**Kick-off: foldable camera quadcopter**

Our retail customers want a small camera drone for beginners that goes into a jacket pocket or day bag and flies indoors or in calm air. It works with our existing 2.4 GHz handset, and the pilot sees live video on a phone over Wi-Fi. Plan for 60,000 a year.

**Size and mass**
- Folded, with battery and rotors fitted: no more than 150 x 125 x 100 mm.
- Take-off mass under 250 g, to stay in the lightest drone class.

**Flight**
- Supply 3.7 V nominal, the pack voltage our transport approval covers.
- 0.18 h of brisk flight at 40 W on one charge.
- Full-throttle thrust at least 1.5 times the weight at 3.7 V.
- Controlled out to 50 m.
- Holds its position indoors, without satellite signals.
- Notices obstacles ahead, behind and on both sides.

**Camera**
- Aimed from the handset anywhere between level and straight down.
- Aimed level, a picture 90 degrees wide shows no rotor.

**Rough use**
- Beginners land badly: 15 N, upright, on any one motor must break nothing.
- They also hit door frames. Doing so in forward or backward flight must not break an arm.
- Dry air, 0 to 40 °C.

**Handling**
- Unfolds and folds by hand, without tools.
- The battery is changed without tools, cannot be connected upside down, and charges from a USB-C lead.
- A control on the drone itself cuts the drives even if the software has hung.

Processes, materials and suppliers are open. Please come back with a layout, the numbers behind it, and a plain list of what is met, missed or still to be tested.

**Design reasoning**

**What the pocket does to the rotors**

The folded box and the flight time pull against each other. Four fixed rotors in a 125 mm width could be about 62 mm across. For the same thrust, ideal hover power rises as the diameter falls, so they would need 2.1 times the power of 133 mm rotors. I choose 133 mm rotors on folding arms. Opened, they span 349 x 291 mm.

One-piece propellers fail too. With the arms folded, their outer halves would reach past the motors and make the package nearly 230 mm long. Each rotor therefore has two blades on separate upright pivots, 4.8 mm from the motor's axis. They are laid side by side along the arm before it folds.

**Two arm levels and three shells**

The arms are 86 mm from hinge to motor. Front arms fold rearward through 104.5 degrees, rear arms forward through 117.5. Folded, the two arms on each side cross in plan, so at one height they would collide. Laid side by side instead, one pair's hinges would have to stand at least a beam's width, 8.8 mm, further out on each side. The rear arms therefore sit 22 mm higher, and the pairs stow one above the other.

Each arm has a pivot moulded on both ends of its hinge barrel, so a shell must close over each. Two hinge heights need two seams, and so three shells: belly, frame and roof. Two shells would need loose hinge pins.

Opened, neighbouring rotor circles clear each other by 25 mm, and the body by more than 8 mm in plan.

**Arms that hold, and give way**

Thrust acts along the hinge axis and does not turn the arm. The motor's reaction does, with 9 mN m at most. A stainless spring leaf, 0.7 mm thick, drops into a notch in the barrel and holds 80 mN m. It also presses the arm onto its stop, which takes out the play.

At the motor that hold is 0.08 / 0.086 = 0.9 N. An arm that hits a door frame in its folding direction swings away. A screwed lock would put the whole blow into the hinge.

The upright 15 N is harder. It gives 15 x 86 = 1,290 N mm, which the front pivots take as 121 N each, 10.7 mm apart. On a 5 mm pivot with a 2 mm core that is 181 / 12 = 15 MPa at the root. The beam is a deep channel, closed from below by a screwed cover.

**Motors, blades and supply**

At a design mass of 195 g each rotor hovers at 0.48 N. I take a bought 1503 outrunner of 3,300 rpm per volt. Hover needs 6,300 rpm and 4.8 mN m, against a rating of 7. At full throttle, 3.7 V less 3.3 A x 0.35 ohm leaves 2.55 V, or 8,400 rpm. Thrust goes with speed squared, so it reaches 0.85 N. That takes 8.5 mN m, and the current limit allows 9. It is above the motor's rating, so full throttle is for short bursts. Nothing in the model ends them yet: the flight controller must, after a time still to be worked out.

The flight needs 40 x 0.18 = 7.2 Wh. A 2,000 mAh cell holds 7.4 Wh; 1,800 mAh would hold 6.7 and fall short. But at 10.8 A the 0.033 ohm of pack and main switch loses 10.8² x 0.033 = 3.9 W, or 0.7 Wh in that flight. That makes 7.9 Wh, and about 8.1 once the current has risen to make up for the lost voltage, so 2,000 mAh falls short too. Four motor bridges at their limit of 3.5 A, plus an estimated 0.7 A for the small loads, draw 14.7 A through an XT30 connector and a fuse, both of 15 A.

The blades are glass-filled PA6, for stiffness at little thickness. They are gated at the hub so that the fibres lie along the pull.

**Aiming the picture**

A fixed lens cannot look both ahead and down, and two fixed cameras cannot be aimed at anything between. The camera housing hangs between two cheeks under the nose and turns through 90 degrees. Its mass of about 7 g, even if it all sat 11 mm off the axis, would need 0.8 mN m. The 2 g servo inside is rated at 7 and covers the range in 1.5 s.

The front arms sweep 20.5 degrees forward, which spaces the rotors but brings them beside the lens. Seen from it, their circles begin 51 degrees off the centreline.

A second, fixed camera in the belly watches the ground for position hold.

**Seeing over the rotors**

Obstacle sensors in the body's sides would look through arms and blades. I put them in a small head on the roof. Four infrared emitters look out at 80 mm height, some 16 mm above the highest blades, and one receiver stands in a dome on top. The head snaps into the roof and pulls off at an estimated 16 N, so a knock should remove it rather than break the roof.

**Battery, boards and leads**

The pack slides in from the tail, and 8 mm of it stays outside to be pinched. Two keels under it run between rails; upside down, they make it too high for the mouth. The USB-C charger is in the pack.

The main board lies above the battery. The roof button works an on/off chip and a main switch of four MOSFETs, with no program in between. The radio's wire aerial runs under the plastic roof.

Three motor leads and two lamp leads run inside each arm, through a slot in the barrel close to the hinge axis. A rubber sleeve grips them in the arm, and they end in a keyed five-pole plug.

**Making 60,000 a year**

At this volume every plastic piece is injection moulded. Shells, arms and housings are ABS, mostly with 1.1 mm walls and about 1 degree of draft. The frame needs a slide on each side for the overhanging eye pods and hinge blisters. Windows and lenses are polycarbonate. The spring leaves are stamped from strip. Motors, servo, cameras, video unit, cell, charger, connectors and screws are bought.

**Assembly and service**

Arms, camera, turret, battery and main board are built as units. The belly takes the front leaves, camera and front arms; the frame closes over them with six screws from below. Boards, rear leaves and rear arms go in from above, then the eye pods' bezels. The leads are plugged in and the roof closes with four screws from below. Turret, blades and battery follow. Those four roof screws open the boards again, and nothing is soldered in the body.

**Check against the brief**

The changes that this list asks for are not yet in the model that follows, and they hold up its release.

- Folded size: met, 138 x 112 x 91 mm, with the camera at the tilt where it reaches furthest forward.
- Mass: met; 195 g by design. A rough sum of the pieces gives 205 g, still under 250.
- Flight time: missed by the sum. The cell has only 3% more energy than the flight itself needs, and the losses take about 12%. It must hold at least 2,200 mAh; whether that fits the pack has to be worked out, and the flight then tested.
- Thrust: to be tested; calculated at 1.8 times the weight, or 1.7 at 205 g. It falls as the cell empties.
- Supply: met, one 3.7 V cell.
- Handset range, live video, position hold and obstacle sensing: to be tested.
- Camera travel: met, 0 to 90 degrees. Whether the existing handset has a control to aim it has still to be asked.
- Clear picture: met, 102 degrees between the rotor circles.
- 15 N on a motor: to be tested. The beam is estimated at 25 MPa under 17 N, and 40 MPa at its corners. At 15 N the corners still see 35, close to the 40 or so at which ABS yields, so the channel needs thicker walls or rounder corners there before the test.
- Door frames: missed in both directions. In backward flight a frame can catch a front arm, whose motor stands 15 mm further out than the rear one. That pushes the arm against its stop, where it takes only about 9 N at the motor. In forward flight the front arm swings aside, but the frame can then drive the rear arm onto its stop in the same way. At 2 m/s, with about a third of the mass acting there, 0.13 J / 9 N asks for 14 mm of give, which a fixed stop lacks. The stops of all four arms must yield below 9 N; how far has to be worked out, and it may cost rotor clearance at the nose. The rear arms stop against the pillars of the roof's rear screws, which must move to make room. An arm that folds in flight also brings the drone down. The flight controller must therefore cut the drive of all four rotors at once when the drone leans past 60 degrees, so that they cut nobody; this cut is not in the model yet. To keep its height at that lean it would need 1 / cos 60° = 2 times its weight in thrust, and it has 1.8, or 1.9 at the current limit on a full cell, so steady flight stays below. The motors have no brake, so the blades still run on after the cut. Before release a trial must show that the cut comes soon enough after an arm folds, and that the blades then run down before they can cut anybody.
- Dry air, 0 to 40 °C: to be tested. The vents are open, and the charger works from 0 to 45 °C.
- Folding by hand: met, though the blades must be laid back first.
- Battery change, upside-down guard and USB-C: met by layout; the latch's 4 N pinch is to be tested.
- Drive cut-off: met by the circuit.
- Connector and fuse: 14.7 A against 15 leaves little margin at full throttle, and a fuse that blows in flight drops the drone. The usual 75% limit is for lasting loads; brisk flight draws 40 / 3.7 = 10.8 A, or 72%. As the cell empties the same 40 W takes more current, and below 3.56 V it passes 11.25 A, which is the 75%. Fuse and connector therefore need a higher rating, and before release they must be shown to last a whole brisk flight at 40 °C.

design.py (build123d, millimetres) builds the pieces and their assembly, and ends with product, the parts list, where each made piece names the folder of its shop programs. Its other words: bodies: what moves as one, the first standing still; joins: how the copies of a body hold; joints: a tree, each at 0 in the pose drawn; stops: copies that meet at the end of a range; cables: drawn only; order: each copy with the way it comes from, and how far; show: about six seconds of the product at work; bends: pressed aside as the other moves; limbs: a latch, tab or flap that bends as part of its piece; yearly: how many are made in a year; spec: the ratings, loads, sizes and flows of such a product; drives: what moves each axis; balances: it walks, flies, swims or balances. Part 1 of 3:

FILE: design.py
"""Folding camera quadcopter with an obstacle-sensing head, opened for flight. The nose points to -y; right is +x."""
import math
from functools import cache

from build123d import *


WALL, DRAFT, LEAD_IN = 1.1, 1.0, 0.3
UP, DOWN = (Align.CENTER, Align.CENTER, Align.MIN), (Align.CENTER, Align.CENTER, Align.MAX)

# Skeleton, for the right side: hinge axis, the arm's bearing opened and folded, the height of the motor cup's underside,
# the bearings of the detent's nose and of the wires from the hinge, how far the wires' slot flares, the pivots' length, and how far the stowed blades turn out from the arm
ARM_L = 86
FRONT = dict(hinge=(27.3, -46), opened=-20.5, folded=84, z=17.7, detent=180, wires=163, flare=2.2, pivot=3, stow=12)
REAR = dict(hinge=(26, 28), opened=38.5, folded=-79, z=39.7, detent=184, wires=122, flare=3.9, pivot=2, stow=7)
ROTORS = {"front right": (FRONT, 1, "A", 49.5), "front left": (FRONT, -1, "B", 128.5), "rear right": (REAR, 1, "B", 145),
          "rear left": (REAR, -1, "A", 34.5)}  # arm, side, hand, bearing of the blades
TILT_Y, TILT_Z, TILT_RANGE = -64.2, 30.8, 90
TURRET_Y = -4.8

# Body: plans are right halves from nose to tail, as (x, y, corner radius)
SEAM_Z, SEAM_FALL = 56.5, 0.08
DECK_Z, SHELF_Z, HOUSING_Z, CHINE_Z, BELLY_Z = 33, 43.8, 19.7, 18, 14
ROOF = [(-70, 64.6, 19), (-55, 67, 19), (-38, 68.1, 19), (-17, 67.6, 19), (5, 65.4, 17.5), (28, 61.5, 14.5),
        (53, 56.2, 11)]  # y, height, half width between the creases
ROOF_CAMBER, SHOULDER_SLOPE = 0.6, 5
NOSE_Y, NOSE_HALF, NOSE_R = -67, 14, 2.6
WAIST = [(26.2, -48.5, 0), (23.4, 20, 0)]
CHAMFER_RUN, CHAMFER_RISE = 14.4, 12.6
SHOULDERS = [(12, 3.5, 0), (31.4, 19.4, 3), (31.4, 39.5, 3), (12.6, 50, 3)]
FRAME_RIM = [(26.5, -58, 2), (22.4, 42.4, 6), (16.2, 48.3, 5)]
FRAME_FOOT = [(25.9, -57.5, 2), (21.8, 42, 6), (15.8, 48, 5)]
LIP_Y, LIP_T, LIP_H, LIP_PLAY = (-31, -6), 1, 2, 0.2  # under the roof's edge, behind the frame's side wall
BELLY_CHINE = [(23.6, -56.5, 2), (20.4, 39, 6), (15.8, 47.4, 4)]
BELLY_FLOOR = [(19, -53, 2), (17.4, 37, 6), (14, 47, 3)]
BAY_HALF, BAY_CORNER = 21.9, (5, 8.5)
BAY = [(-46.8, 5), (-47.4, 41), (-51, 47.5), (-58.5, 52), (-60.5, 57.5), (-69, 61)]  # y and height of its back wall and ceiling
POD_X, POD_SPLAY, POD_FULL, POD_DROOP, POD_BLEND = 22, 14, 0.56, (0.03, 0.26), 3
POD = [  # y, inner x, outer x, ridge x, top, keel x, bottom, how full the outer shoulder is
    (-72.5, 10.2, 32.6, 22, 69.8, 22, 53.2, 0.56),
    (-63, 8.8, 32.4, 21.2, 70.5, 21, 52.2, 0.56),
    (-51, 7.5, 30.8, 20, 70.1, 20, 51.5, 0.48),
    (-41, 7, 28.4, 18.6, 68.7, 19, 51.5, 0.3),
    (-32, 7, 23.5, 15, 65, 17, 52, 0.3)]
BLISTER, BLISTER_R = (-54.8, -36.5, 33.8, 37, 40.6), 3  # front y, back y, outer x, height in front and behind
HINGE_HOUSING = [(22, -56.7, 1.5), (33.4, -55.2, 5), (33.4, -37, 4), (20, -33, 2), (19, -48, 2)]
FRONT_FOOT = ((20.5, 27.6, -60.2, -49.5, 2.2), (21.1, 26.2, -59.2, -54, 1.6), 3.2)  # root, tip and the tip's height: folded, the body leans 2 degrees forward onto it
REAR_FOOT = ((10, 15.7, 35, 46.3, 2), (10.8, 15.2, 41.5, 46, 1.4), 0)

# Eye bezels, in the pod's own axes: each facet's centre and how far it is turned outward
BEZEL_L, BEZEL_TAPER, BEZEL_FACE, SPIGOT_L = 6.4, 3.2, 1.9, 2
EYE_FACET, WINDOW_FACET = ((4.2, -3.6), 23), ((-6.4, -3.9), -25)
EYE_D, EYE_WINDOW = 10.4, [(-3.5, -2.9, 2.2), (3.3, -4, 1.4), (3.3, 4, 1.4), (-3.5, 2.9, 2.2)]

# Arms: z = 0 is the underside of the motor cup
ARM_W, ARM_CHAMFER = 8.8, (1.7, 2.3)
ARM_SIDES, CHANNEL_X = (2, 1.75), 4.2  # walls at root and cup, and where the channel begins
THROAT, THROAT_TOP = (1.45, 15, 17.8), 12.3  # half width, end, run-out and ceiling of the narrow channel where the beam is shallow; 17 N on the motor bend it with 25 MPa, 40 at the corners
ROOT_Z, ROOT_TOP, ARM_END_TOP = 7.3, 15, 11.2
ARM_KEEL = [(-30, ROOT_Z, 0), (13, ROOT_Z, 9), (19.5, 3.4, 4), (75, 0, 0), (110, 0, 0)]  # x, height and corner radius of the underside
BARREL_D, PIVOT_D, PIVOT_PLAY, PIVOT_CORE = 11, 5, 0.15, 2
REAR_BEARING = REAR["z"] + ROOT_TOP + 0.25
STOP_BLOCK, STOP_CORE = [(26.5, -56), (34, -56), (34, -52.9), (29.4, -51.2), (26.5, -51.9)], (29.4, -53.5)  # of the opened front arm
STOP_WEB = (26.5, 30, -52, -49.5)  # under the arm's slot, from that stop to the hinge's post
STOP_RIB = (16, 25, 13.4, 13.4 + WALL)  # behind the end of the rear slot, which stops the folded arm
FOOT_SPIGOT, FOOT_SPIGOT_L = (21.7, 26.4, -59, -52.9, 1.1), 3  # of the frame, in each front foot; it takes the hinge's 150 N across the seam at 8 MPa
FOOT_WALL = (18, 27, FOOT_SPIGOT[3] + 0.1, FOOT_SPIGOT[3] + 0.1 + WALL)  # across the foot, behind the spigot and clear of the gate's stub on the arm's barrel
CUP_D, CUP_H, CUP_FLOOR = 19.4, 12.2, 8.7
CUP_PAD = 1.1  # under the floor, which takes the motor's screws and carries a knock into the beam
COVER_LEDGES, CUP_LEDGES = [(9, 1.95), (28, 2.5)], (60, 135, 225, 300)  # x and y in the channel, and bearings in the cup
LAMP_NOTCH = (10.8, 4.6)
FRONT_LEG = ((-5.6, 3, -3, 3, 1.6), (-5.4, 0.2, -2.5, 2.5, 1.5), FRONT["z"])  # root and tip about the motor's axis, and length
REAR_LEG = ((-4.6, 2, -2.8, 2.8, 1.6), (-4.4, 1, -2.4, 2.4, 1.5), 5.5)

# Motors and blades: z = 0 is the motor's mounting face, and the bell's top for the blades
BELL_D, BELL_Z, BELL_TOP, BELL_CAP = 17.8, 3.8, 10.5, 1.8
BELL_VENTS = (62, 118, 242, 298)
STATOR_D, STACK, SLOTS, POLES, MOTOR_BEARINGS = 15, (4.2, 3), 9, 12, (0, 5.8)
BLADE_PIVOT, HUB_D, HUB_H, HUB_PLAY = 4.8, 6.8, 5, 0.15
BLADE_POST = (3.3, 3.8)  # across and high, tapped through
BLADE_SCREW = dict(d=2, length=4, head=4.7, high=1.1)
BLADE = [  # span, leading and trailing y, their heights, thickness
    (1.8, -2.5, 2.5, 3.8, 2.7, 1.6), (5.5, -3.9, 4.5, 4.1, 1.9, 1.5), (11, -6, 7.4, 4.4, 0.7, 1.35),
    (17, -7, 9.4, 4.4, -0.2, 1.3), (26, -6.4, 10.7, 4.2, -0.4, 1.25), (38, -4.8, 10.7, 3.8, 0.1, 1.2),
    (49, -3.1, 9.4, 3.3, 0.8, 1.1), (57, -1.8, 7.5, 2.9, 1.3, 1), (61.5, -0.9, 5.6, 2.7, 1.6, 0.9)]
BLADE_CAMBER, BLADE_SWING = 0.045, (126.5, 121.5)  # it swings until it meets its twin
BLADE_THICKEST, BLADE_TAIL = 0.25, (0.85, 0.9, 0.3)  # share of the chord; the aerofoil thins to the least wall that fills, and then over 0.9 to its trailing edge

# Camera, about its tilt axis: sections are (y, half width, bottom, top, corner radius)
CAMERA_FRONT = [(0, 12, -12.6, 15.4, 5), (-10.6, 11.8, -12.3, 14.2, 5), (-13.2, 8.6, -10.8, 10.4, 3)]
CAMERA_BACK = [(0, 12, -12.6, 15.4, 5), (5.5, 11.8, -12.2, 14.2, 5), (8.5, 9.4, -10, 11, 4)]
FUNNEL, PLATE_Y, PLATE = (7.5, 9.5, 2.2), -10.2, (5.2, 6.4, 1.6)  # half width, half height, corner radius
RIB_COUNT, RIB_PITCH, RIB_W, RIB_FOOT, RIB_TOP = 5, 2.55, 1.3, 14.3, 16
CHEEK_D, CHEEK_X, CHEEK_CHAMFER = 18.6, (12.4, 20.2), 1.7

# Turret: a plug-in head that stands still and looks four ways by infrared
NECK, NECK_Z = (12.4, 6.3), 61.6  # half width, corner radius
WELL_DRAFT, WELL_BEAD = 5, (1.4, 0.3)  # the roof's well opens round the neck, inside a low bead: how far that reaches from the neck, and its height
DRUM_D, DRUM_Z, DRUM_SEAM, DRUM_TOP, DRUM_CROWN = 34, 71.6, 74.7, 86.2, 0.7
DOME_D, DOME_TOP = 5.4, 90.8
TURRET_WINDOW, TURRET_WINDOW_Y = (14, 9.7), -15.2
TURRET_EYE_D, TURRET_EYE_Z, TURRET_EYES = 5.6, 80, (0, 90, 180)
BAFFLE_D, TURRET_BARB, BARB_BACK = 7.2, 0.6, 50  # the barbs' backs slope, so that about 16 N pull the head off
RECEIVER, RECEIVER_SPACER, RECEIVER_LEGS, RECEIVER_HOLE = (3, 4.8), (4.6, 6.6), 1.27, 0.65  # across and high, and the pitch of its three legs

# Vents and small windows
LOUVRE, LOUVRE_FLOOR = [(16.4, 16, 1.8), (24.6, 21.3, 1.8), (25.8, 36.2, 2.2), (14.6, 42.4, 2.2)], (63.5, 0.2)  # the floor's height at y = 0, and its fall
SLATS, SLAT_H = (22.6, 27, 31.4), 2.1
DISH, DISH_FACES, DISH_D, DISH_DEEP = (24.3, -41.5, 65.6), (0.63, 0.35, 0.7), 9.2, 0.7
NOSE_SLIT, NOSE_VENTS = (9.4, 1.4), (-2.4, 0, 2.4)

# Screws, as (diameter, length), and where the shells take them
SHELL_SCREW, SMALL_SCREW, BOARD_SCREW, MOTOR_SCREW = (1.7, 6), (1.4, 5), (1.7, 5), (1.6, 4)
PILOT, BOSS_D, SMALL_BOSS_D, SEAT, SPIGOT = 0.78, 3.8, 3.2, 1.2, 0.6
ROOF_SCREWS = [(25.5, -64.3, 61.5, 51), (27.1, 38, 51.5, SHELF_Z)]  # x, y, the pillar's top and its mouth, under a pod and under a shoulder
BELLY_SCREWS = [(15.2, -36.6), (18.5, -13), (18.5, 14)]  # the first clamps the seam beside the front hinge
COVER_SCREWS = [(ARM_L, 5.5, 1.3), (ARM_L, -5.5, 1.3), (48, 0, 3)]  # x, y and the head's seat; the third closes the channel against twist
MOTOR_SCREWS, MOTOR_PCD = (45, 135, 225, 315), 9
CAMERA_SCREWS, TURRET_SCREWS, CHEEK_SCREW = [(-7.2, 8.4), (7, -8)], [(6, 6), (-6, -6)], (13.7, 22)

# Detent leaves: a steel cantilever whose nose leans on one edge of a notch in the arm's barrel, and so presses the arm onto its stop.
# It lies on two ribs and bows between them; with that and the seat's give its rate is 4.4 N/mm. It presses with 7.5 N in the notch and 11 N (750 MPa) beside it,
# holds 0.08 N m and pulls the arm home from 10 degrees
LEAF_W, LEAF_T, LEAF_Z, LEAF_BEND_R = 3.5, 0.7, 11.65, 2.8
LEAF_NOSE, LEAF_BEND, LEAF_FLANK, LEAF_TIP = 8, 38, 0.75, 0.8  # the nose's centre from the hinge, its flanks' angle, and their straight parts
LEAF_ARM, LEAF_KINK, LEAF_FREE = 17.5, 5, 5.5  # from the nose to a kink, which is bent further than it sits
LEAF_SEATS, LEAF_TAIL, LEAF_KEY, SEAT_RIB = (1.5, 9), 11, (1.5, 0.8), 1.3  # from the kink; the tail's notches
LEAF_REST, LEAF_REST_GAP = (5, 9, 1.95), 0.25  # from and to along the leaf, and thickness, of the post that holds it back while the arm is out
SEAT_TIES = [((17.7, -19), (17.9, -15.4)), ((16.7, -26.9), (13.8, -34.6))]  # ribs from the front seat to the pillars beside it, against twist
NOTCH_R, NOTCH_LEAD, NOTCH_RAMP = 7.86, 1.7, 0.5  # a notch's centre from the hinge, the degrees by which it lies past the stop, and its lead-in
WIRE_WINDOW, WIRE_BEND = (9.85, 11.55), (1.9, 1.8)  # in the barrel: heights, and the place and radius of the corner that the wires bend round

# Boards and what stands on them
MAIN_BOARD, MAIN_Z, MAIN_T, MAIN_HOLES = (-15, 15, -23, 44, 2), 38.6, 1, [(12.2, -20.2), (12.2, 41.2)]
VIDEO_BOARD, VIDEO_Z, VIDEO_HOLES, VIDEO_POST = (-12, 12, -45, -28, 1), MAIN_Z, [(9.5, -42.5)], (0, -34)
LAMP_BOARD, LAMP_CORNER, LAMP_T, LAMP_X, EYE_LAMP = (12, 6), 0.8, 0.8, 4.9, (-0.6, 3)
LAMP_PEGS, LAMP_PEG_Y, LAMP_PEG_HOLE = 4.3, -1, 1.2
TURRET_BOARD_D, TURRET_BOARD_Z, TURRET_BOARD_T, TURRET_PLUG = 28, 77.2, 0.8, (5, -6)  # the diodes lie 2 above it, on the axes of the eyes
BUTTON_Y, BUTTON_D, BUTTON_Z, SWITCH_H, SWITCH_LEGS, SWITCH_TRAVEL = 17, 5.8, (60.4, 64), 13, (6.5, 4.5), 0.25
BUTTON_FLANGE = BUTTON_Z[0] - 1.5  # 0.5 free under the roof, so that the switch is never held down
SWITCH_STEM, BUTTON_GRIP = 3.5, (0.06, 2.5)  # the button is so much tight on the stem, and goes on so far
MAIN_POSTS, POST_D = [(0, BUTTON_Y), (13.2, 14.3), (-13.2, 14.3)], 2.4  # under the switch, and between the arms' sockets
DECK_WAYS = [(-11, 11, -27.4, -23.2, 1.5), (-6.5, 6.5, -32, -18.5, 1.5), (14.5, 19.5, -33, -17, 1.5), (-19.5, -14.5, -33, -17, 1.5)]  # each lets its plug through
MODULE, LENS, FLOW_Y = (8.5, 4, 5), (4.3, 2.1), -39.5  # camera module: side, depth, barrel; its lens: across, and how far it stands out
FLOW_Z, SERVO = BELLY_Z + LENS[1] + 0.1, (-4.5, 10.2, 6.3, -3.3, 10.2)  # servo: x from and to, thickness, z from and to
TRUNNION_D, SERVO_SHAFT = 6, (3.4, 1.2, 14.4)
LUG_X, LUG_Z = (11.5, 15.3, 16.6), (-6.2, -4.2)  # a cheek's tenon: its inner edge and its web; its lug's two faces

# Leads, and the holes and sockets that take them on the boards
BATTERY_WIRE, MOTOR_WIRE, CAMERA_WIRE, THIN_WIRE, WIRE_PLAY = 2, 0.8, 0.8, 0.5, 0.1
LOOM_Z, LAMP_RISE = 10.5, 0.55  # of the phases in the barrel, and of the lamp's pair above them
SLEEVE, SLEEVE_X, SLEEVE_Z = ((2.55, 1.3), 4.5, 5), 18, 10  # its bore as stretched over the leads, outside and length
ARM_SOCKET_X, ARM_SOCKET_Y = 12.4, (2.6, 26)  # y in front and behind
BATTERY_HOLES_Y, AERIAL, LAMP_HOLES = -20.3, (0, 42), (2.4, 0.3)
SOCKETS, EYE_SOCKET = {"servo": (-2.9, -6.9, 90), "video": (2.9, -6.9, 270), "turret": (0, 24.6, 0)}, (11.3, -14.4)
SH_PITCH, SH_SOCKET, SH_MATED = 1, (2.9, 4.25), 6.3  # JST SH: the socket's width and height
EH_PITCH, EH_SOCKET, EH_MATED, EH_HOLE = 2.5, (15, -2.2, 1.6, 6), 8.1, 0.95  # JST EH, five poles: the socket's length, its faces from the pins, and its height
EMITTER_R, EMITTER_LEGS = 7.2, 2.54  # the infrared diodes' legs

# Battery, which slides in from the tail
VOLTS, RAIL = 3.7, (9.5, 10.7)  # x from and to of the belly's ribs under the pack
PACK, PACK_Z, PACK_TOP, PACK_WALL = (-15.2, 15.2, -21, 56, 2), 16.8, 32.8, 1  # its tail stands 8 out of the body, to be pinched
KEEL, KEEL_Z = (8.2, 9.4), 15.3  # they run between the rails and lead the socket to its plug; upside down, they stop the pack at the mouth
GRIP_RIBS, GRIP_RIB = (50, 52, 54), (1, 0.6)  # y, on the tail's top and under the latch; width and height
CELL = (27, -11.3, 40.7, 17.9, 12.5)  # width, y from and to, underside, thickness; it may swell by 1.3, and has 0.5 at each side
CELL_GUARD, CELL_PLAY = (9.8, 2.3), 0.6  # half width and depth of its protection board; room at its ends
CHARGER = (10, 49, 50.6)  # half width, y from and to
LATCH_W, LATCH_T, LATCH_Y = 14, 1.6, (32, 44, PACK[3])  # root, catching face, tip
LATCH_BRACE, LATCH_RIBS = 22, (-6, -2, 2, 6)  # y of a second cross rib; x of the ribs that tie the root to it
LATCH_BARB, LATCH_LIFT, LATCH_STOP = (9, 1.1), 5.5, 19.7  # the barb's width and height; it catches by 0.9 and lets go at 4 N; at 6 N and 21 MPa the tongue meets the case
LATCH_GUARD, LATCH_GUARD_TOP = CHARGER[1] - 0.5, 21  # back face and top of a rib on the tongue, which screens the cell from the slot over it
XT30, USB_Z = (10.2, 5.2, 5), 22.4  # width, height and pin pitch of the XT30 standard; height of the USB-C socket
XT30_GRIPS, XT30_LEAD = (-6.8, 2.5), 0.45  # y of the grooves in the sides of plug and socket, from their common face; the chamfer on each
PLUG_HOOKS, PLUG_BARB = (-4.4, -1.4), 0.4  # y from and to, likewise, of the two hooks that keep the plug in its cradle


# ---------------------------------------------------------------- sketching helpers
def tan(angle):
    return math.tan(math.radians(angle))


def polar(radius, angle, centre=(0, 0)):
    return centre[0] + radius * math.cos(math.radians(angle)), centre[1] + radius * math.sin(math.radians(angle))


def ring(corners):
    """A closed wire through (point, radius) corners."""
    spots, runs, edges = [Vector(p) for p, _ in corners], [], []
    for k, (at, (_, radius)) in enumerate(zip(spots, corners)):
        back, on = (spots[k - 1] - at).normalized(), (spots[(k + 1) % len(spots)] - at).normalized()
        half = back.get_angle(on) / 2
        reach, rise = radius / tan(half), radius / math.sin(math.radians(half)) - radius
        runs.append((at + back * reach, at + (back + on).normalized() * rise, at + on * reach) if radius else (at,))
    for run, after in zip(runs, runs[1:] + runs[:1]):
        if len(run) > 1:
            edges.append(Edge.make_three_point_arc(*run))
        edges.append(Edge.make_line(run[-1], after[0]))
    return Wire(edges)


def inset(plan, by):
    """An anticlockwise plan of (x, y, corner radius), moved inward."""
    moved = []
    for k, (x, y, radius) in enumerate(plan):
        here = Vector(x, y)
        a, b = (here - Vector(*plan[k - 1][:2])).normalized(), (Vector(*plan[(k + 1) % len(plan)][:2]) - here).normalized()
        there = here + Vector(-a.Y - b.Y, a.X + b.X) * (by / (1 + a.dot(b)))
        moved.append((there.X, there.Y, radius and max(radius - math.copysign(1, a.cross(b).Z) * by, 0.2)))
    return moved


def mirrored(half):
    """A whole plan from its right half, given from nose to tail."""
    return [*half, *((-x, y, r) for x, y, r in reversed(half))]


def oblong(x0, x1, y0, y1, radius=0):
    return [(x0, y0, radius), (x1, y0, radius), (x1, y1, radius), (x0, y1, radius)]


def stack(*levels, at=Plane.XY):
    """A solid through (plan, height) levels; a height may be a function of y."""
    return Solid.make_loft([ring([(at.from_local_coords((x, y, z(y) if callable(z) else z)), r) for x, y, r in plan]) for plan, z in levels], ruled=True)


def prism(plan, z0, z1, draft=DRAFT, at=Plane.XY):
    """The plan, true at z0, drawn to z1 and narrowing by the draft."""
    return stack((plan, z0), (inset(plan, abs(z1 - z0) * tan(draft)), z1), at=at)


def post(d, spot, z0, z1, draft=DRAFT, at=Plane.XY):
    """A boss or cored hole, d across at z0 and narrowing toward z1."""
    base = Plane(at.from_local_coords((*spot, z0)), x_dir=at.x_dir, z_dir=at.z_dir * math.copysign(1, z1 - z0))
    return Solid.make_cone(d / 2, d / 2 - abs(z1 - z0) * tan(draft), abs(z1 - z0), base) if draft else Solid.make_cylinder(d / 2, abs(z1 - z0), base)


def slab(x0, x1, y0, y1, z0, z1):
    return Solid.make_box(x1 - x0, y1 - y0, z1 - z0, Plane((x0, y0, z0)))


def turned(profile, spot=(0, 0), at=Plane.XY):
    """A solid of revolution from (radius, height, corner radius) corners."""
    face = Face(ring([(at.from_local_coords((spot[0] + r, spot[1], z)), corner) for r, z, corner in profile]))
    return Solid.revolve(face, 360, Axis(at.from_local_coords((*spot, 0)), at.z_dir))


def journal(d, z0, z1, at=Plane.XY):
    """A pivot with a little draft, and a lead-in chamfer on its end at z1."""
    r, short = d / 2 - abs(z1 - z0) * tan(0.6), z1 - math.copysign(LEAD_IN, z1 - z0)
    return turned([(0, z0, 0), (d / 2, z0, 0), (r, short, 0), (r - LEAD_IN, z1, 0), (0, z1, 0)], at=at)


def pair(*solids):
    """The solids of the right side, and their mirror images."""
    return [*solids, *(s.mirror(Plane.YZ) for s in solids)]


def sides(*spots):
    return [(s * x, y) for x, y in spots for s in (1, -1)]


def union(first, *others):
    return first.fuse(*others).solids()[0]

# ---------------------------------------------------------------- the body's skin; w is the depth under its surface
def seam_z(y):
    return SEAM_Z - SEAM_FALL * y


def seam_plus(rise):
    return lambda y: seam_z(y) + rise


def beyond_seam(side):
    """All that lies above (1) or below (-1) the slanting seam."""
    return stack((oblong(-90, 90, -130, 110), seam_z), (oblong(-90, 90, -130, 110), seam_plus(100 * side)))


def pod_section(row, side, w, past):
    """Half of an eye pod's outline, above or below the seam, as two curves that meet at the ridge."""
    y, inner, outer, ridge, top, keel, bottom, shoulder = row
    spot = lambda x, z: Vector(x, y + (x - POD_X) * tan(POD_SPLAY), z)
    crest, high, droop, shoulder = (ridge, top - w, POD_DROOP, shoulder) if side > 0 else (keel, bottom + w, (0, 0), POD_FULL)
    curves = []
    for x, fall, full in zip((inner + w, outer - w), droop, (POD_FULL, shoulder)):
        z = seam_z(spot(x, 0).Y) - side * past
        run, rise = crest - x, high - z
        curves.append(Edge.make_bezier(spot(x, z), spot(x + run * 0.012, z + rise * full), spot(crest - run * full, high - rise * fall), spot(crest, high)))
    return curves


def pod(side, w):
    """The upper or lower half of the right eye pod; its room runs out through the open front."""
    rows = [(POD[0][0] - w, *POD[0][1:]), *POD[1:]]
    halves = [pod_section(row, side, w, 0.8 + w / 4) for row in rows]
    return Solid.make_loft([Wire([a, b, Edge.make_line(a @ 0, b @ 0)]) for a, b in halves])


def crown(w):
    """What lies under the roof: arched along the body, cambered across, with a crease to each shoulder."""
    wires = []
    for y, z, crease in ROOF:
        edge, rim = z - w - ROOF_CAMBER, z - w - ROOF_CAMBER - (40 - crease) * tan(SHOULDER_SLOPE)
        points = [(crease, y, edge), (40, y, rim), (40, y, 40), (-40, y, 40), (-40, y, rim), (-crease, y, edge)]
        wires.append(Wire([Edge.make_three_point_arc(points[-1], (0, y, z - w), points[0]), *(Edge.make_line(a, b) for a, b in zip(points, points[1:]))]))
    return Solid.make_loft(wires)


def louvre_floor(rise):
    return lambda y: LOUVRE_FLOOR[0] - LOUVRE_FLOOR[1] * y + rise


def louvre(w):
    """The sunk vent in the right shoulder."""
    return stack((inset(LOUVRE, 0.9 - w), louvre_floor(-w)), (inset(LOUVRE, -0.6 - w), louvre_floor(4)))


def turret_well(w):
    return prism(neck_plan(w), NECK_Z - w, 75, -WELL_DRAFT, Plane((0, TURRET_Y, 0)))


def rims_a_shoulder(edge):
    box = edge.bounding_box()
    behind, high = box.min.Y > 4 and edge.center().Y > 9, box.min.Z > max(seam_z(box.center().Y) + 1.5, 55.5)
    return behind and high and abs(box.center().X) > 20 and box.size.Z < 4.5


def between_pod_and_roof(edge):
    middle = edge @ 0.5
    return POD[1][1] < abs(middle.X) < NOSE_HALF - 1 and NOSE_Y - 1 < middle.Y < POD[3][0] and middle.Z > seam_z(NOSE_Y)


@cache
def upper_hull(w=0):
    low, waist = seam_plus(-2 - w), inset(mirrored(WAIST), w)
    ridge = [(x - math.copysign(CHAMFER_RUN, x), y + (1 if y < 0 else -1) * 0.6, r) for x, y, r in waist]
    back = stack((inset(waist, -0.04), low), (waist, seam_plus(0.6 - 0.4 * w)), (ridge, seam_plus(CHAMFER_RISE - 0.4 * w)))
    wings = inset(mirrored(SHOULDERS), w)
    tail = stack((inset(wings, -0.1), seam_plus(-3 - w)), (inset(wings, 0.4), seam_plus(13)))
    nose = prism(inset(oblong(-NOSE_HALF, NOSE_HALF, NOSE_Y, -30), w), 56 - w, 75, 0.6)
    deck = (union(back, tail, nose) & crown(w)).solids()[0]
    brow = deck.edges().filter_by(lambda e: e.center().Y < NOSE_Y + w + 1 and e.center().Z > seam_z(NOSE_Y) + 1 and abs(e.center().X) < 1)
    deck = deck.fillet(NOSE_R - w, brow)
    if not w:
        deck = deck.fillet(0.8, deck.edges().filter_by(rims_a_shoulder))
        deck = union(deck, prism(neck_plan(WELL_BEAD[0] + 1), NECK_Z, 70, 9, Plane((0, TURRET_Y, 0))) & crown(-WELL_BEAD[1]))
    hull = union(deck, *pair(pod(1, w)))
    if not w:
        hull = hull.fillet(POD_BLEND, hull.edges().filter_by(between_pod_and_roof))
    return hull.cut(turret_well(w), *pair(louvre(w))).solids()[0]


def bay(w):
    """The camera's bay under the nose."""
    plan = lambda x, y: mirrored([(x, -100, 0), (x, y - BAY_CORNER[1], 3), (x - BAY_CORNER[0], y, 1.5)])
    return stack(*((inset(plan(BAY_HALF - z * tan(0.7), y), -w), z + w * 0.7) for y, z in BAY))


def blister(w):
    """The cap over the right front hinge; its inner side is lost in the frame."""
    y0, y1, x1, front, back = BLISTER
    plan = inset([(15, y0 - 3, 4), (x1, y0, 5), (x1, y1, 5), (15, y1 + 14, 4)], w)
    cap = stack((plan, DECK_Z - w), (inset(plan, 0.3), lambda y: front + (back - front) * (y - y0) / (y1 - y0) - w))
    return cap.fillet(BLISTER_R - w, cap.faces().sort_by(Axis.Z)[-1].edges())


def between_pod_and_nose(edge):
    box = edge.bounding_box()
    return POD[1][1] - 1 < abs(box.center().X) < NOSE_HALF - 2 and abs(box.center().Y - NOSE_Y) < 0.3 and box.size.Z > 1 > box.size.X


@cache
def frame_hull(w=0):
    walls = stack((inset(mirrored(FRAME_FOOT), w), DECK_Z + w), (inset(mirrored(FRAME_RIM), w), seam_plus(2 + w)))
    wings = inset(mirrored(SHOULDERS), w)
    shelf = stack((inset(wings, 0.35), SHELF_Z + w), (wings, seam_plus(3 + w)))
    nose = prism(inset(oblong(-NOSE_HALF, NOSE_HALF, NOSE_Y, -50), w), 66 + w, 45, 0.6)
    column = stack((inset(oblong(*FRONT_FOOT[0]), w), DECK_Z + w), (inset(oblong(*FRONT_FOOT[0]), w - 0.3), 58))
    hull = union((union(walls, shelf, nose) - bay(w)).solids()[0], *pair(pod(-1, w), column))
    return hull if w else hull.fillet(POD_BLEND, hull.edges().filter_by(between_pod_and_nose))


def foot(root, tip, z1, z0, w=0):
    """A tapered foot from its root at z0 to its tip at z1."""
    leg = stack((inset(oblong(*root), w), z0), (inset(oblong(*tip), w), z1 + w * 1.5))
    return leg if w else leg.fillet(0.8, leg.edges().group_by(Axis.Z)[0])


@cache
def belly_hull(w=0):
    rim, housing = inset(mirrored(FRAME_FOOT), w), inset(HINGE_HOUSING, w)
    tub = stack((inset(rim, -0.03), DECK_Z + 2 + w), (inset(mirrored(BELLY_CHINE), w), CHINE_Z + w / 2), (inset(mirrored(BELLY_FLOOR), w), BELLY_Z + w))
    box = prism(housing, DECK_Z + 3 + w, HOUSING_Z + w)
    box = box.fillet(1.6 - w, box.edges().group_by(Axis.Z)[0])
    return union((tub - bay(w)).solids()[0], *pair(box, foot(*FRONT_FOOT, DECK_Z + 0.5 + w, w), foot(*REAR_FOOT, CHINE_Z - 0.5, w)))


# ---------------------------------------------------------------- the skin of bezels, arms, blades, camera and turret
FORWARD = Plane.XZ  # x across, y up, z toward the nose
SIDEWAYS = Plane.YZ  # x toward the tail, y up, z to the right
POD_END = Location((POD_X, POD[0][0], seam_z(POD[0][0])), (0, 0, POD_SPLAY))


def pod_outline(w, ahead):
    """The pod's mouth in its own axes, moved ahead."""
    return Wire([*pod_section(POD[0], 1, w, 0),
                 *pod_section(POD[0], -1, w, 0)]).transform_shape(Matrix((Pos(0, -ahead, 0) * POD_END.inverse()).wrapped.Transformation()))


def facet(which, deep=0):
    (x, y), turn = which
    return Plane((x, y, 0), x_dir=(*polar(1, turn), 0), z_dir=(*polar(1, turn - 90), 0)).offset(-deep)


def bezel_cone(w0, w1, start, deep):
    """A cone from the pod's mouth, cut off by the two facets."""
    cone = Solid.make_loft([pod_outline(w0, start), pod_outline(w1, BEZEL_L)], ruled=True)
    return cone.cut(*(prism(oblong(-30, 30, -30, 30), 0, 20, 0, facet(f, deep)) for f in (EYE_FACET, WINDOW_FACET))).solids()[0]


def under_keel(rise=0):
    return prism([(ARM_KEEL[0][0], -40, 0), (ARM_KEEL[-1][0], -40, 0), *((x, z + rise, r) for x, z, r in reversed(ARM_KEEL))], -30, 30, 0, FORWARD)


def side_wall(x):
    return ARM_SIDES[0] + (ARM_SIDES[1] - ARM_SIDES[0]) * x / ARM_L


def arm_bar(w, start=0):
    """The beam: upright sides and a chamfered top that falls toward the motor."""
    def section(x):
        top, half = ROOT_TOP - 0.2 + (ARM_END_TOP - ROOT_TOP) * x / (ARM_L - CUP_D / 2), ARM_W / 2 - (w and side_wall(x) - WALL)
        right = [(half, -2 - w * 2, 0), (half - (top - ARM_CHAMFER[1] + 2) * tan(0.7), top - ARM_CHAMFER[1], 2), (half - ARM_CHAMFER[0], top, 2)]
        return inset(mirrored(right), w), x
    return stack(section(start), section(ARM_L), at=SIDEWAYS)


@cache
def arm_hull():
    hull = union(arm_bar(0), post(CUP_D, (ARM_L, 0), -1, CUP_H))
    seam = hull.edges().filter_by(lambda e: 0 < (c := e.center()).Z < CUP_H - 0.5 and ARM_L - 11 < e.bounding_box().min.X and c.X < ARM_L - 8)
    return union(hull.fillet(1, seam), post(BARREL_D, (0, 0), ROOT_Z - 1, ROOT_TOP, 0.6))


def camber_point(row, share):
    """y and height of a blade's middle line, at a share of the chord."""
    _, lead, trail, z0, z1, _ = row
    return lead + (trail - lead) * share, z0 + (z1 - z0) * share + 4 * BLADE_CAMBER * (trail - lead) * share * (1 - share)


def blade_wire(row, hand):
    """A cambered aerofoil: an elliptic nose, a falling thickness and a bevelled trailing edge; hand is 1 for a blade that turns clockwise."""
    x, lead, trail, _, _, thick = row
    (least, bevel, edge), steps = BLADE_TAIL, [k / 7 for k in range(-7, 8)]
    end = 1 - bevel / (trail - lead)

    def skin(share, way):
        fore, aft = share / BLADE_THICKEST, (share - BLADE_THICKEST) / (end - BLADE_THICKEST)
        across = edge if share == 1 else thick * math.sqrt(fore * (2 - fore)) if aft < 0 else thick - (thick - least) * aft ** 2
        y, z = camber_point(row, share)
        return Vector(x, hand * y, z + math.copysign(across / 2, way))

    points = [skin(end * step ** 2, step) for step in steps]
    tail = [points[-1], skin(1, 1), skin(1, -1), points[0]]
    return Wire([Edge.make_spline(points, parameters=steps), *(Edge.make_line(a, b) for a, b in zip(tail, tail[1:]))])


def camera_hull(rows, w):
    """One half of the camera's housing; its room runs out through the open side."""
    way = math.copysign(1, rows[-1][0])
    shifts = (-way * w, -way * w * 0.4, -way * w)
    return stack(*((inset(oblong(-half, half, z0, z1, r), w * (0.5 if y == rows[-1][0] else 1)), -(y + shift)) for (y, half, z0, z1, r),
                   shift in zip(rows, shifts)), at=FORWARD)


def drum(w):
    r = DRUM_D / 2 - w
    return turned([(0, DRUM_SEAM - w, 0), (r, DRUM_SEAM - w, 0), (r - 0.2, DRUM_TOP - w, 2.2 - w), (5, DRUM_TOP + DRUM_CROWN - w, 60),
                   (0, DRUM_TOP + DRUM_CROWN - w, 0)])


def neck_plan(grown=0):
    return inset(oblong(-NECK[0], NECK[0], -NECK[0], NECK[0], NECK[1]), -grown)


def neck(w):
    r = DRUM_D / 2 - w
    flange = turned([(0, DRUM_Z + w, 0), (r - 2, DRUM_Z + w, 1.5), (r - 0.1, DRUM_Z + 1.4 + w / 2, 2 - w), (r, DRUM_SEAM + w, 0), (0, DRUM_SEAM + w, 0)])
    return union(flange, prism(neck_plan(-w), DRUM_Z + 1.5, NECK_Z + w))


def arm_place(arm, side):
    return Location((side * arm["hinge"][0], arm["hinge"][1], arm["z"]), (0, 0, 90 - side * (90 - arm["opened"])))


def motor_place(arm, side):
    return arm_place(arm, side) * Pos(ARM_L, 0, CUP_FLOOR)


def bell_place(rotor):
    arm, side, _, bearing = ROTORS[rotor]
    return Location(motor_place(arm, side).position, (0, 0, bearing))


def blade_place(rotor, turn):
    return bell_place(rotor) * Rot(0, 0, turn) * Pos(BLADE_PIVOT, 0, BELL_TOP)

# ---------------------------------------------------------------- features that several pieces share
def folding_way(arm):
    """1 if the right arm folds anticlockwise, seen from above."""
    return math.copysign(1, arm["folded"] - arm["opened"])


def leaf_line():
    """Corners of the detent leaf's middle surface about the hinge, from tip to tail, and the radius of its bends."""
    r = LEAF_BEND_R + LEAF_T / 2
    apex, round_nose = (0, LEAF_NOSE - r / math.cos(math.radians(LEAF_BEND))), r * tan(LEAF_BEND)
    heel = polar(round_nose + LEAF_FLANK + r * tan(LEAF_BEND / 2), LEAF_BEND, apex)
    kink = (LEAF_ARM, heel[1])
    return [polar(round_nose + LEAF_TIP, 180 - LEAF_BEND, apex), apex, heel, kink, polar(LEAF_TAIL, -LEAF_KINK, kink)], r


def leaf_place(arm):
    """Of the right leaf, whose tail lies along the folded arm."""
    way = folding_way(arm)
    return Location(Plane((*arm["hinge"], arm["z"] + LEAF_Z + LEAF_W / 2), x_dir=(*polar(1, arm["detent"] - way * 90), 0), z_dir=(0, 0, way)))


def leaf_tail():
    return Location((*leaf_line()[0][3], 0), (0, 0, -LEAF_KINK))


def beside_tail(arm, x0, x1, y0, y1, z0, z1, draft=0):
    """A block by the right leaf's tail: x runs from the kink, y into the body, and z up from the leaf's middle."""
    tail, way = Plane(leaf_place(arm) * leaf_tail()), folding_way(arm)
    return prism(oblong(x0, x1, *sorted((way * y0, way * y1))), z0, z1, draft, Plane(tail.origin, x_dir=tail.x_dir, z_dir=(0, 0, 1)))


def slot_floor(arm):
    return arm["z"] + ROOT_Z - 0.3


def swing_notch(arm, top):
    """The slot that the right arm swings in; its two ends are the stops."""
    way, half = 90 * folding_way(arm), ARM_W / 2 - 0.1
    near, far = polar(half, arm["opened"] - way, arm["hinge"]), polar(half, arm["folded"] + way, arm["hinge"])
    fan = [near, polar(24, arm["opened"], near), polar(30, (arm["opened"] + arm["folded"]) / 2, arm["hinge"]), polar(24, arm["folded"], far), far]
    floor = slot_floor(arm)
    return union(prism([(x, y, 0) for x, y in (fan if way > 0 else fan[::-1])], floor, top, -0.6), post(BARREL_D + 0.5, arm["hinge"], floor, top, -0.6))


def hinge_post(arm):
    """It carries the lower pivot, and keeps the end of the arm's cover in."""
    return post(2 * CHANNEL_X + 1.6, arm["hinge"], arm["z"] + ROOT_Z - 0.1, arm["z"] - 6, -DRAFT)


def pivot_socket(arm, z, deep):
    """With a lead-in at its mouth."""
    r, lead = (PIVOT_D + PIVOT_PLAY) / 2, math.copysign(LEAD_IN, deep)
    return turned([(0, z, 0), (r + LEAD_IN, z, 0), (r, z + lead, 0), (r - abs(deep) * tan(0.6), z + deep, 0), (0, z + deep, 0)], arm["hinge"])


def leaf_rest(arm):
    """A post with a buttress, between the right leaf and the barrel. The leaf slides down its ramp and stays sprung against it,
    with its nose only 0.3 in the way of the arm, which then lifts it off."""
    (x0, x1, thick), way, leaf = LEAF_REST, folding_way(arm), Plane(leaf_place(arm))
    at, face, top = Plane(leaf.origin, x_dir=leaf.x_dir, z_dir=(0, 0, 1)), leaf_line()[0][2][1] - LEAF_T / 2 - LEAF_REST_GAP, LEAF_W / 2
    plan = lambda a, b, y0, y1: oblong(a, b, *sorted((way * y0, way * y1)))
    whole, floor = plan(x0, x1, face - thick, face), ROOT_Z - 0.4 - LEAF_Z - top
    rest = stack((inset(whole, -0.25), -22), (whole, 0), (plan(x0 + 0.02, x1 - 0.02, face - thick + 0.02, face - 1), top), at=at)
    return union(rest, prism(plan(x0 + 0.6, x0 + 0.6 + WALL, -1, face - 0.5), floor, floor - 6, -DRAFT, at))


def leaf_seat(arm):
    """A box on the side wall. One rib stands behind the leaf; the other stands before its tail and keys into the tail's notch."""
    (fulcrum, tail), rib, top, back = LEAF_SEATS, SEAT_RIB / 2, LEAF_W / 2, LEAF_T / 2
    return beside_tail(arm, fulcrum - rib, tail + rib, -4, back + 4.2, top, -25, -0.6).cut(
        beside_tail(arm, fulcrum + rib, tail - rib, -6, back + 4.2 - WALL, top + 1, -26, 0.6),
        beside_tail(arm, 0, fulcrum + 2, -6, back, -top, top + 1), beside_tail(arm, tail - 2, LEAF_TAIL, -back, back + 1.5, LEAF_KEY[1] - top - 0.05, top + 1))


def seat_ties():
    ribs = [(Vector(a), Vector(b) - Vector(a)) for a, b in SEAT_TIES]
    return [prism(oblong(0, way.length, -WALL / 2, WALL / 2), DECK_Z - 0.5, 10, -0.6, Plane(start, x_dir=way, z_dir=(0, 0, 1))) for start, way in ribs]


def pilot(screw, spot, z, deep, at=Plane.XY):
    return post(screw[0] * PILOT, spot, z, z + deep, 0, at)


def screw_well(screw, spot, seat, mouth, w=0, at=Plane.XY):
    """The counterbore that a screw's head and the driver go down, or with w the pillar round it."""
    way = math.copysign(1, seat - mouth)
    return post(screw[0] * 2 + 0.2 + 2 * w, spot, seat + way * w * SEAT / WALL, mouth, -0.6, at)


def screw_way(screw, spot, z0, z1, at=Plane.XY):
    return post(screw[0] + 0.2, spot, z0, z1, 0, at)


def inside(hull, *solids):
    """The solids, as far as they lie inside the hull."""
    return [s for solid in solids for s in (solid & hull).solids()]


def lamp_pegs(z0, z1, at):
    """Two posts that end at z1 in pegs for a lamp board."""
    tip = z1 + math.copysign(LAMP_T, z1 - z0)
    return [s for spot in sides((LAMP_PEGS, 0)) for s in (post(2, spot, z1, z0, -DRAFT, at), post(LAMP_PEG_HOLE - 0.1, spot, z1, tip, 0, at))]


# ---------------------------------------------------------------- body shells
def dish():
    """The round, rimmed dish on the right pod's shoulder, which looks up, out and back; its wall stands upright"""
    at, r = Plane(DISH, z_dir=DISH_FACES), DISH_D / 2
    hollow = turned([(0, -DISH_DEEP, 0), (r - 1.6, -DISH_DEEP, 3), (r - 0.45, 0.05, 0), (0, 0.05, 0)], at=at)
    return Solid.extrude(Face(Wire.make_circle(r, at)), (0, 0, -2.8)), hollow


def nose_slit(play=0):
    return prism(oblong(-NOSE_SLIT[0] / 2 + play, NOSE_SLIT[0] / 2 - play, seam_z(NOSE_Y) - 2, seam_z(NOSE_Y) + NOSE_SLIT[1] - play, 0.6), -NOSE_Y - 3,
                 -NOSE_Y + 1, 0, FORWARD)


def socket_plan(grown):
    x, y = TURRET_PLUG[0], TURRET_Y + TURRET_PLUG[1]
    return oblong(x - 1.2 - grown, x + 1.2 + grown, y - 4.2 - grown, y + 4.2 + grown)


def tongue_slot():
    """Where the turret's right tongue goes through the floor of the well."""
    return slab(NECK[0] - 2.4, NECK[0], TURRET_Y - 3.8, TURRET_Y + 3.8, NECK_Z - 3, NECK_Z + 0.01)


def seam_lip():
    """On the right side, with a lead-in; the frame's wall leans on it when the body is gripped."""
    (x0, y0, _), (x1, y1, _) = FRAME_RIM[:2]
    face = lambda y: x0 + (x1 - x0) * (y - y0) / (y1 - y0) - WALL - LIP_PLAY
    plan = lambda out, drop: inset([(face(y) + x, y, 0) for x, y, _ in oblong(-LIP_T, out, *LIP_Y)], drop * tan(DRAFT))
    straight = LIP_H - 2 * LEAD_IN
    lip = stack((plan(0, 0), seam_z), (plan(0, straight), seam_plus(-straight)), (plan(-LEAD_IN, LIP_H), seam_plus(-LIP_H)))
    return union(lip, stack((plan(WALL, 0), seam_z), (plan(WALL, -4), seam_plus(4))))


def make_upper_shell():
    rim, hollow = dish()
    with BuildPart() as shell:
        add(upper_hull())
        add(upper_hull(WALL), mode=Mode.SUBTRACT)
        add(pair(rim))
        add([beyond_seam(-1), *pair(hollow)], mode=Mode.SUBTRACT)
        # Louvres: three slats, with round air holes behind them
        add(pair(*inside(louvre(WALL / 2), *(stack((oblong(12, 28, y - 1.1, y + 0.6), louvre_floor(-0.4)),
                                                   (oblong(12, 28, y - 0.3, y + 0.5), louvre_floor(SLAT_H))) for y in SLATS))))
        add(pair(*(post(2, (18.4, y + 2), 54, 64, 0) for y in SLATS)), mode=Mode.SUBTRACT)
        # Screw bosses, the rear arms' upper bearings, ribs that keep the detent leaves down, and the seam's lips
        bosses = [post(BOSS_D, (x, y), z - SPIGOT, 75, -0.6) for x, y, z, _ in ROOF_SCREWS]
        keeper = beside_tail(REAR, 0, LEAF_TAIL, -0.5, 0.5, LEAF_W / 2 + 0.15, 15, -0.6)
        roof = upper_hull(WALL / 2) + beyond_seam(-1)
        add(pair(*inside(roof, *bosses, keeper, seam_lip(), post(PIVOT_D + 2.6, REAR["hinge"], REAR_BEARING, 70, -0.6))))
        add(pair(pivot_socket(REAR, REAR_BEARING, REAR["pivot"]), *(pilot(SHELL_SCREW, (x, y), z - SPIGOT, 5.4) for x, y, z, _ in ROOF_SCREWS)), mode=Mode.SUBTRACT)
        add([*pair(swing_notch(REAR, REAR_BEARING), tongue_slot()), nose_slit()], mode=Mode.SUBTRACT)
        # Collars for the power button and the turret's socket
        add([*inside(roof, post(BUTTON_D + 2.4, (0, BUTTON_Y), BUTTON_Z[0], 70, -DRAFT)), prism(socket_plan(1.1), NECK_Z - 0.5, NECK_Z - 3)])
        add(post(BUTTON_D + 0.4 + 2 * LEAD_IN, (0, BUTTON_Y), BUTTON_Z[0], BUTTON_Z[0] + 0.6, 30), mode=Mode.SUBTRACT)
        add([post(BUTTON_D + 0.4, (0, BUTTON_Y), BUTTON_Z[0], 70, 0), prism(socket_plan(0.05), NECK_Z - 4, NECK_Z + 1, 0)], mode=Mode.SUBTRACT)
    return shell.part


def nose_vents():
    return [prism(oblong(x - 0.55, x + 0.55, -64, BAY[3][0] - 0.1), 57, 50, -0.6) for x in NOSE_VENTS]


def blister_room():
    return (blister(WALL) & prism([(27.9, -60, 0), (40, -60, 0), (40, -30, 0), (25, -30, 0)], DECK_Z - 2, 50)).solids()[0]


def foot_spigot(w=0):
    """It reaches down into the belly's right foot, and has a lead-in; w gives its hollow."""
    plan, end = inset(oblong(*FOOT_SPIGOT), w), DECK_Z - FOOT_SPIGOT_L + w
    return prism(plan, DECK_Z + 2, end) if w else stack((plan, DECK_Z + 0.5), (inset(plan, 0.1), end + 0.8), (inset(plan, 0.1 + LEAD_IN), end))

def make_frame():
    hull = frame_hull(WALL / 2)
    with BuildPart() as frame:
        add(frame_hull())
        add(pair((blister(0) & slab(23.5, 40, -70, -20, 0, 60)).solids()[0]))
        add([frame_hull(WALL), beyond_seam(1), *pair(blister_room(), swing_notch(REAR, 60)), *nose_vents()], mode=Mode.SUBTRACT)
        # Hinges: a socket under each blister with a spigot beside it, a post on each shelf, and the detents' seats and rests
        under_blister = (blister(WALL / 2) & slab(25, 40, -70, -20, DECK_Z, 60)).solids()[0]
        add(pair(*inside(under_blister, post(PIVOT_D + 2.6, FRONT["hinge"], DECK_Z, 50, -0.6)), foot_spigot()))
        add(pair(foot_spigot(WALL)), mode=Mode.SUBTRACT)
        add(pair(*inside(hull, post(PIVOT_D + 2.6, FRONT["hinge"], DECK_Z + 6, DECK_Z + 0.5, -DRAFT), hinge_post(REAR), leaf_seat(REAR), leaf_rest(REAR))))
        add(pair(*inside(hull, prism(oblong(*STOP_RIB), REAR["z"] + LEAF_Z - 0.3, DECK_Z + 0.5, -0.6))))
        add(pair(pivot_socket(FRONT, DECK_Z, 6) & blister(WALL), pivot_socket(REAR, REAR["z"] + ROOT_Z, -REAR["pivot"] - 0.1)), mode=Mode.SUBTRACT)
        # Pillars that reach up to the upper shell, of which the rear ones stop the opened arms, and bosses for the belly and the boards
        front, rear = (screw_well(SHELL_SCREW, (x, y), z - SEAT, mouth + 0.5, WALL) for x, y, z, mouth in ROOF_SCREWS)
        x, y, z, mouth = ROOF_SCREWS[1]
        add(pair(*inside(hull, front, union(rear, post(4, (x + 2.6, y + 0.3), z, mouth + 0.5, -0.6)) - swing_notch(REAR, 60))))
        add(pair(*(post(BOSS_D, spot, DECK_Z + 6.4, DECK_Z + 0.5, -DRAFT) for spot in BELLY_SCREWS)))
        add(pair(*(post(BOSS_D, spot, z, DECK_Z + 0.5, -DRAFT) for spots, z in ((MAIN_HOLES, MAIN_Z), (VIDEO_HOLES, VIDEO_Z)) for spot in spots)))
        add([post(POST_D, spot, z, DECK_Z + 0.5, -DRAFT) for spots, z in ((MAIN_POSTS, MAIN_Z), ([VIDEO_POST], VIDEO_Z)) for spot in spots])
        for x, y, z, mouth in ROOF_SCREWS:
            add(pair(screw_well(SHELL_SCREW, (x, y), z - SPIGOT - SEAT, mouth - 1), screw_way(SHELL_SCREW, (x, y), z - 3, z),
                     post(BOSS_D + 0.15, (x, y), z - SPIGOT, z + 3, -DRAFT)), mode=Mode.SUBTRACT)
        add(pair(*(pilot(SHELL_SCREW, spot, DECK_Z, 5.4) for spot in BELLY_SCREWS)), mode=Mode.SUBTRACT)
        add(pair(*(pilot(BOARD_SCREW, spot, z, -4.7) for spots, z in ((MAIN_HOLES, MAIN_Z), (VIDEO_HOLES, VIDEO_Z)) for spot in spots)), mode=Mode.SUBTRACT)
        add([prism(oblong(*way), DECK_Z - 1, DECK_Z + 2, 0) for way in DECK_WAYS], mode=Mode.SUBTRACT)
    return frame.part


def belly_notches():
    """The battery's mouth and the way for its keels, the front arms' slots, and the ways for the cheeks' tenons."""
    mouth = prism(oblong(PACK[0] - 0.2, PACK[1] + 0.2, 42, 60), PACK_Z - 0.1, 40, -0.6)
    keels = prism(mirrored([(RAIL[0], 42, 0), (RAIL[0], 45.5, 0), (RAIL[0] + 0.6, 48, 0)]), BELLY_Z + WALL, PACK_Z, -DRAFT)
    lug = prism(oblong(LUG_X[0] - 0.7, LUG_X[2] + 0.15, BAY[0][0] - 2, BAY[0][0] + 2.5), TILT_Z + LUG_Z[0] - 0.05, 40, -0.6)
    return [mouth, keels, *pair(swing_notch(FRONT, 40), lug)]


def xt30_grips(y, play=0):
    """The grooves in an XT30's sides, about its middle line, or with play the keys that stand in them."""
    return pair(slab(XT30[0] / 2 - 0.55 + play, XT30[0] / 2 + 0.5, y - 0.6 + play, y + 0.6 - play, -XT30[1] / 2 - 0.2, 0.4 if play else XT30[1]))


def hook_window():
    """In the belly's floor, under the right hook's barb; through it the hook is pushed aside."""
    (y0, y1), half = PLUG_HOOKS, XT30[0] / 2 + 0.05
    return prism(oblong(half - 1.2, half, PACK[2] + y0 - 0.1, PACK[2] + y1 + 0.1), PACK_Z + PACK_WALL + XT30[1] + 0.05, BELLY_Z - 1, -0.6)


def plug_hook():
    (y0, y1), half, top, floor = PLUG_HOOKS, XT30[0] / 2 + 0.05, PACK_Z + PACK_WALL + XT30[1] + 0.05, BELLY_Z + WALL - 0.5
    profile = [(half, floor), (half + 1.3, floor), (half + 1.05, top + 1.6), (half + 0.1, top + 1.6), (half - PLUG_BARB - 0.05, top + 0.3), (half - PLUG_BARB - 0.05, top), (half, top)]
    return (prism([(x, z, 0) for x, z in profile], -PACK[2] - y1, -PACK[2] - y0, 0, FORWARD) & prism(oblong(0, 9, PACK[2] + y0, PACK[2] + y1), floor, 30, 0.6)).solids()[0]


def arm_rest():
    """A fin on the right side, in line with the seat's rib, that stops the folded front arm."""
    at, half = Plane(arm_place(FRONT, 1) * Rot(0, 0, FRONT["folded"] - FRONT["opened"])), ARM_W / 2 - 0.1
    x, top = LEAF_ARM + LEAF_SEATS[1], DECK_Z - FRONT["z"]
    rows = ((half - 0.07, 0.6, top), (half + 0.03, 0.5, ROOT_Z - 1), (half + 2.8, 0.45, ROOT_Z - 4))
    return stack(*((oblong(x - w, x + w, y, half + 2.25 + (top - z) * 0.08), z) for y, w, z in rows), at=at)


def make_belly():
    hull, floor, lug = belly_hull(WALL / 2), BELLY_Z + WALL, (CHEEK_SCREW[0], TILT_Y + CHEEK_SCREW[1])
    with BuildPart() as belly:
        add(belly_hull())
        add([belly_hull(WALL), slab(-50, 50, -80, 80, DECK_Z, 50), *belly_notches()], mode=Mode.SUBTRACT)
        # Hinge posts, stops, the detents' seats and rests, screw pillars, and bosses for the camera's cheeks
        pillars = [screw_well(SHELL_SCREW, spot, DECK_Z - SEAT, 10, WALL) for spot in BELLY_SCREWS]
        ties = [prism(oblong(*FOOT_WALL), DECK_Z, 10, -0.6), prism(oblong(*STOP_WEB), slot_floor(FRONT), 10, -0.6)]
        stop = union(prism([(x, y, 0) for x, y in STOP_BLOCK], DECK_Z, 10, -0.6), *ties) - swing_notch(FRONT, 40)
        add(pair(arm_rest(), *inside(hull, hinge_post(FRONT), stop, leaf_seat(FRONT), leaf_rest(FRONT), *seat_ties(), *pillars,
                                     post(SMALL_BOSS_D, lug, TILT_Z + LUG_Z[0], 10, -0.6))))
        add(pair(pivot_socket(FRONT, FRONT["z"] + ROOT_Z, -4), post(2.15, STOP_CORE, DECK_Z, HOUSING_Z + 2, 0.6), pilot(SMALL_SCREW, lug, TILT_Z + LUG_Z[0], -5)), mode=Mode.SUBTRACT)
        add(pair(*(s for spot in BELLY_SCREWS for s in (screw_well(SHELL_SCREW, spot, DECK_Z - SEAT, 10), screw_way(SHELL_SCREW, spot, 30, 34)))),
            mode=Mode.SUBTRACT)
        # Battery rails, the latch's window, the plug's cradle and hooks, the downward camera's pocket and air slots
        add(pair(prism(oblong(*RAIL, PACK[2], 45.5), PACK_Z - 0.05, floor - 0.5, -DRAFT)))
        add(slab(-LATCH_BARB[0] / 2 - 0.3, LATCH_BARB[0] / 2 + 0.3, LATCH_Y[1] - 3.4, LATCH_Y[1] + 0.1, BELLY_Z - 1, floor + 1), mode=Mode.SUBTRACT)
        seat, half = PACK_Z + PACK_WALL, XT30[0] / 2 + 0.05
        add([prism(oblong(-half - 1.2, half + 1.2, PACK[2] - 11.2, PACK[2] + PLUG_HOOKS[0] - 1.3), seat + 3, floor - 0.5, -DRAFT),
             prism(oblong(-2.5, 2.5, PACK[2] - 1.3, PACK[2] - 0.2), seat, floor - 0.5, -DRAFT), *pair(plug_hook())])
        add([slab(-half, half, PACK[2] - 9.95, PACK[2] + PLUG_HOOKS[0] - 1, seat, 30), prism(oblong(-half + 1, half - 1, PACK[2] - 9, PACK[2] - 4), seat + 1, floor),
             *pair(hook_window())], mode=Mode.SUBTRACT)
        add([PLUG_AT * key for key in xt30_grips(XT30_GRIPS[0] - 0.05, 0.05)])
        at, half = Plane((0, FLOW_Y, 0)), MODULE[0] / 2 + 0.05
        add(prism(oblong(-half - WALL, half + WALL, -half - WALL, half + WALL, 1), FLOW_Z + 2.4, floor - 0.5, -DRAFT, at))
        add([prism(oblong(-half, half, -half, half), FLOW_Z, FLOW_Z + 3, 0, at), post(MODULE[2] + 0.3, (0, FLOW_Y), 13, FLOW_Z + 1, 0)], mode=Mode.SUBTRACT)
        with Locations((0, 5, BELLY_Z)), GridLocations(1, 4, 1, 6):
            Box(9, 1.5, 3, mode=Mode.SUBTRACT)
    return belly.part


def make_nose_window():
    with BuildPart() as window:
        add(prism(oblong(-NOSE_SLIT[0] / 2 + 0.05, NOSE_SLIT[0] / 2 - 0.05, 0, NOSE_SLIT[1] - 0.1, 0.55), -1.6, 0, 0, FORWARD))
    return window.part


def make_button():
    """It is pressed on the switch's stem up to a shoulder, and its flange keeps it under the roof"""
    seat, flange, top, r = MAIN_Z + MAIN_T + SWITCH_H, BUTTON_FLANGE, BUTTON_Z[1], BUTTON_D / 2
    bore, low = (SWITCH_STEM - BUTTON_GRIP[0]) / 2, seat - BUTTON_GRIP[1]
    with BuildPart() as button:
        add(turned([(1.3, seat, 0), (bore, seat, 0), (bore, low + LEAD_IN, 0), (bore + LEAD_IN, low, 0), (r - 0.15, low, 0), (r, flange, 0), (r + 0.9, flange, 0),
                    (r + 0.9, flange + 1, 0), (r, flange + 1, 0), (r - 0.05, top, 0.6), (0, top, 0), (0, top - 1.2, 0), (1.15, top - 1.2, 0)]))
    return button.part


# ---------------------------------------------------------------- eye pods
def eye_seat(play=0):
    r = EYE_D / 2 - play
    return turned([(0, -2.2, 0), (r - 1.6, -2.2, 0), (r + 0.15, 0.2, 0), (0, 0.2, 0)], at=facet(EYE_FACET))


def window_seat(z0, z1, play=0):
    """The funnel round the inner window, between two depths."""
    return stack(*((inset(EYE_WINDOW, play - (z + 0.8) * 0.62), z) for z in (z0, z1)), at=facet(WINDOW_FACET))


def bezel_room(w=0):
    return bezel_cone(2.1 - w, BEZEL_TAPER + 0.6 - w, -SPIGOT_L - 0.5, BEZEL_FACE - w * 2)


EYE_LAMP_AT = Plane((EYE_LAMP[0], 0, -0.8), x_dir=(0, 0, 1), z_dir=(0, -1, 0))


def make_right_bezel():
    with BuildPart() as bezel:
        add(bezel_cone(0.1, BEZEL_TAPER, 0, 0))
        add(Solid.make_loft([pod_outline(WALL + 0.3, -SPIGOT_L), pod_outline(WALL + 0.2, 0.5)], ruled=True))  # spigot
        add(bezel_room(), mode=Mode.SUBTRACT)
        add([eye_seat(), window_seat(-2.1, 0.2)], mode=Mode.SUBTRACT)
        add(lamp_pegs(4.3, -EYE_LAMP[1], EYE_LAMP_AT))
    return bezel.part


def make_left_bezel():
    with BuildPart() as bezel:
        add(make_right_bezel())
        mirror(about=Plane.YZ, mode=Mode.REPLACE)
    return bezel.part


def make_eye_lens():
    """A dome inside a flat ring, with a conical back that sits in the bezel."""
    r = EYE_D / 2 - 0.04
    with BuildPart() as lens:
        add(turned([(r - 1.9, -1.4, 0), (r - 1.02, -1.4, 0), (r, 0, 0), (r - 0.05, 0.4, 0), (r - 0.9, 0.4, 0), (r / 2 - 0.6, 1.5, 6), (0, 1.5, 0), (0, 0.2, 0),
                    (r / 2 - 0.9, 0.2, 2)]))
    return lens.part
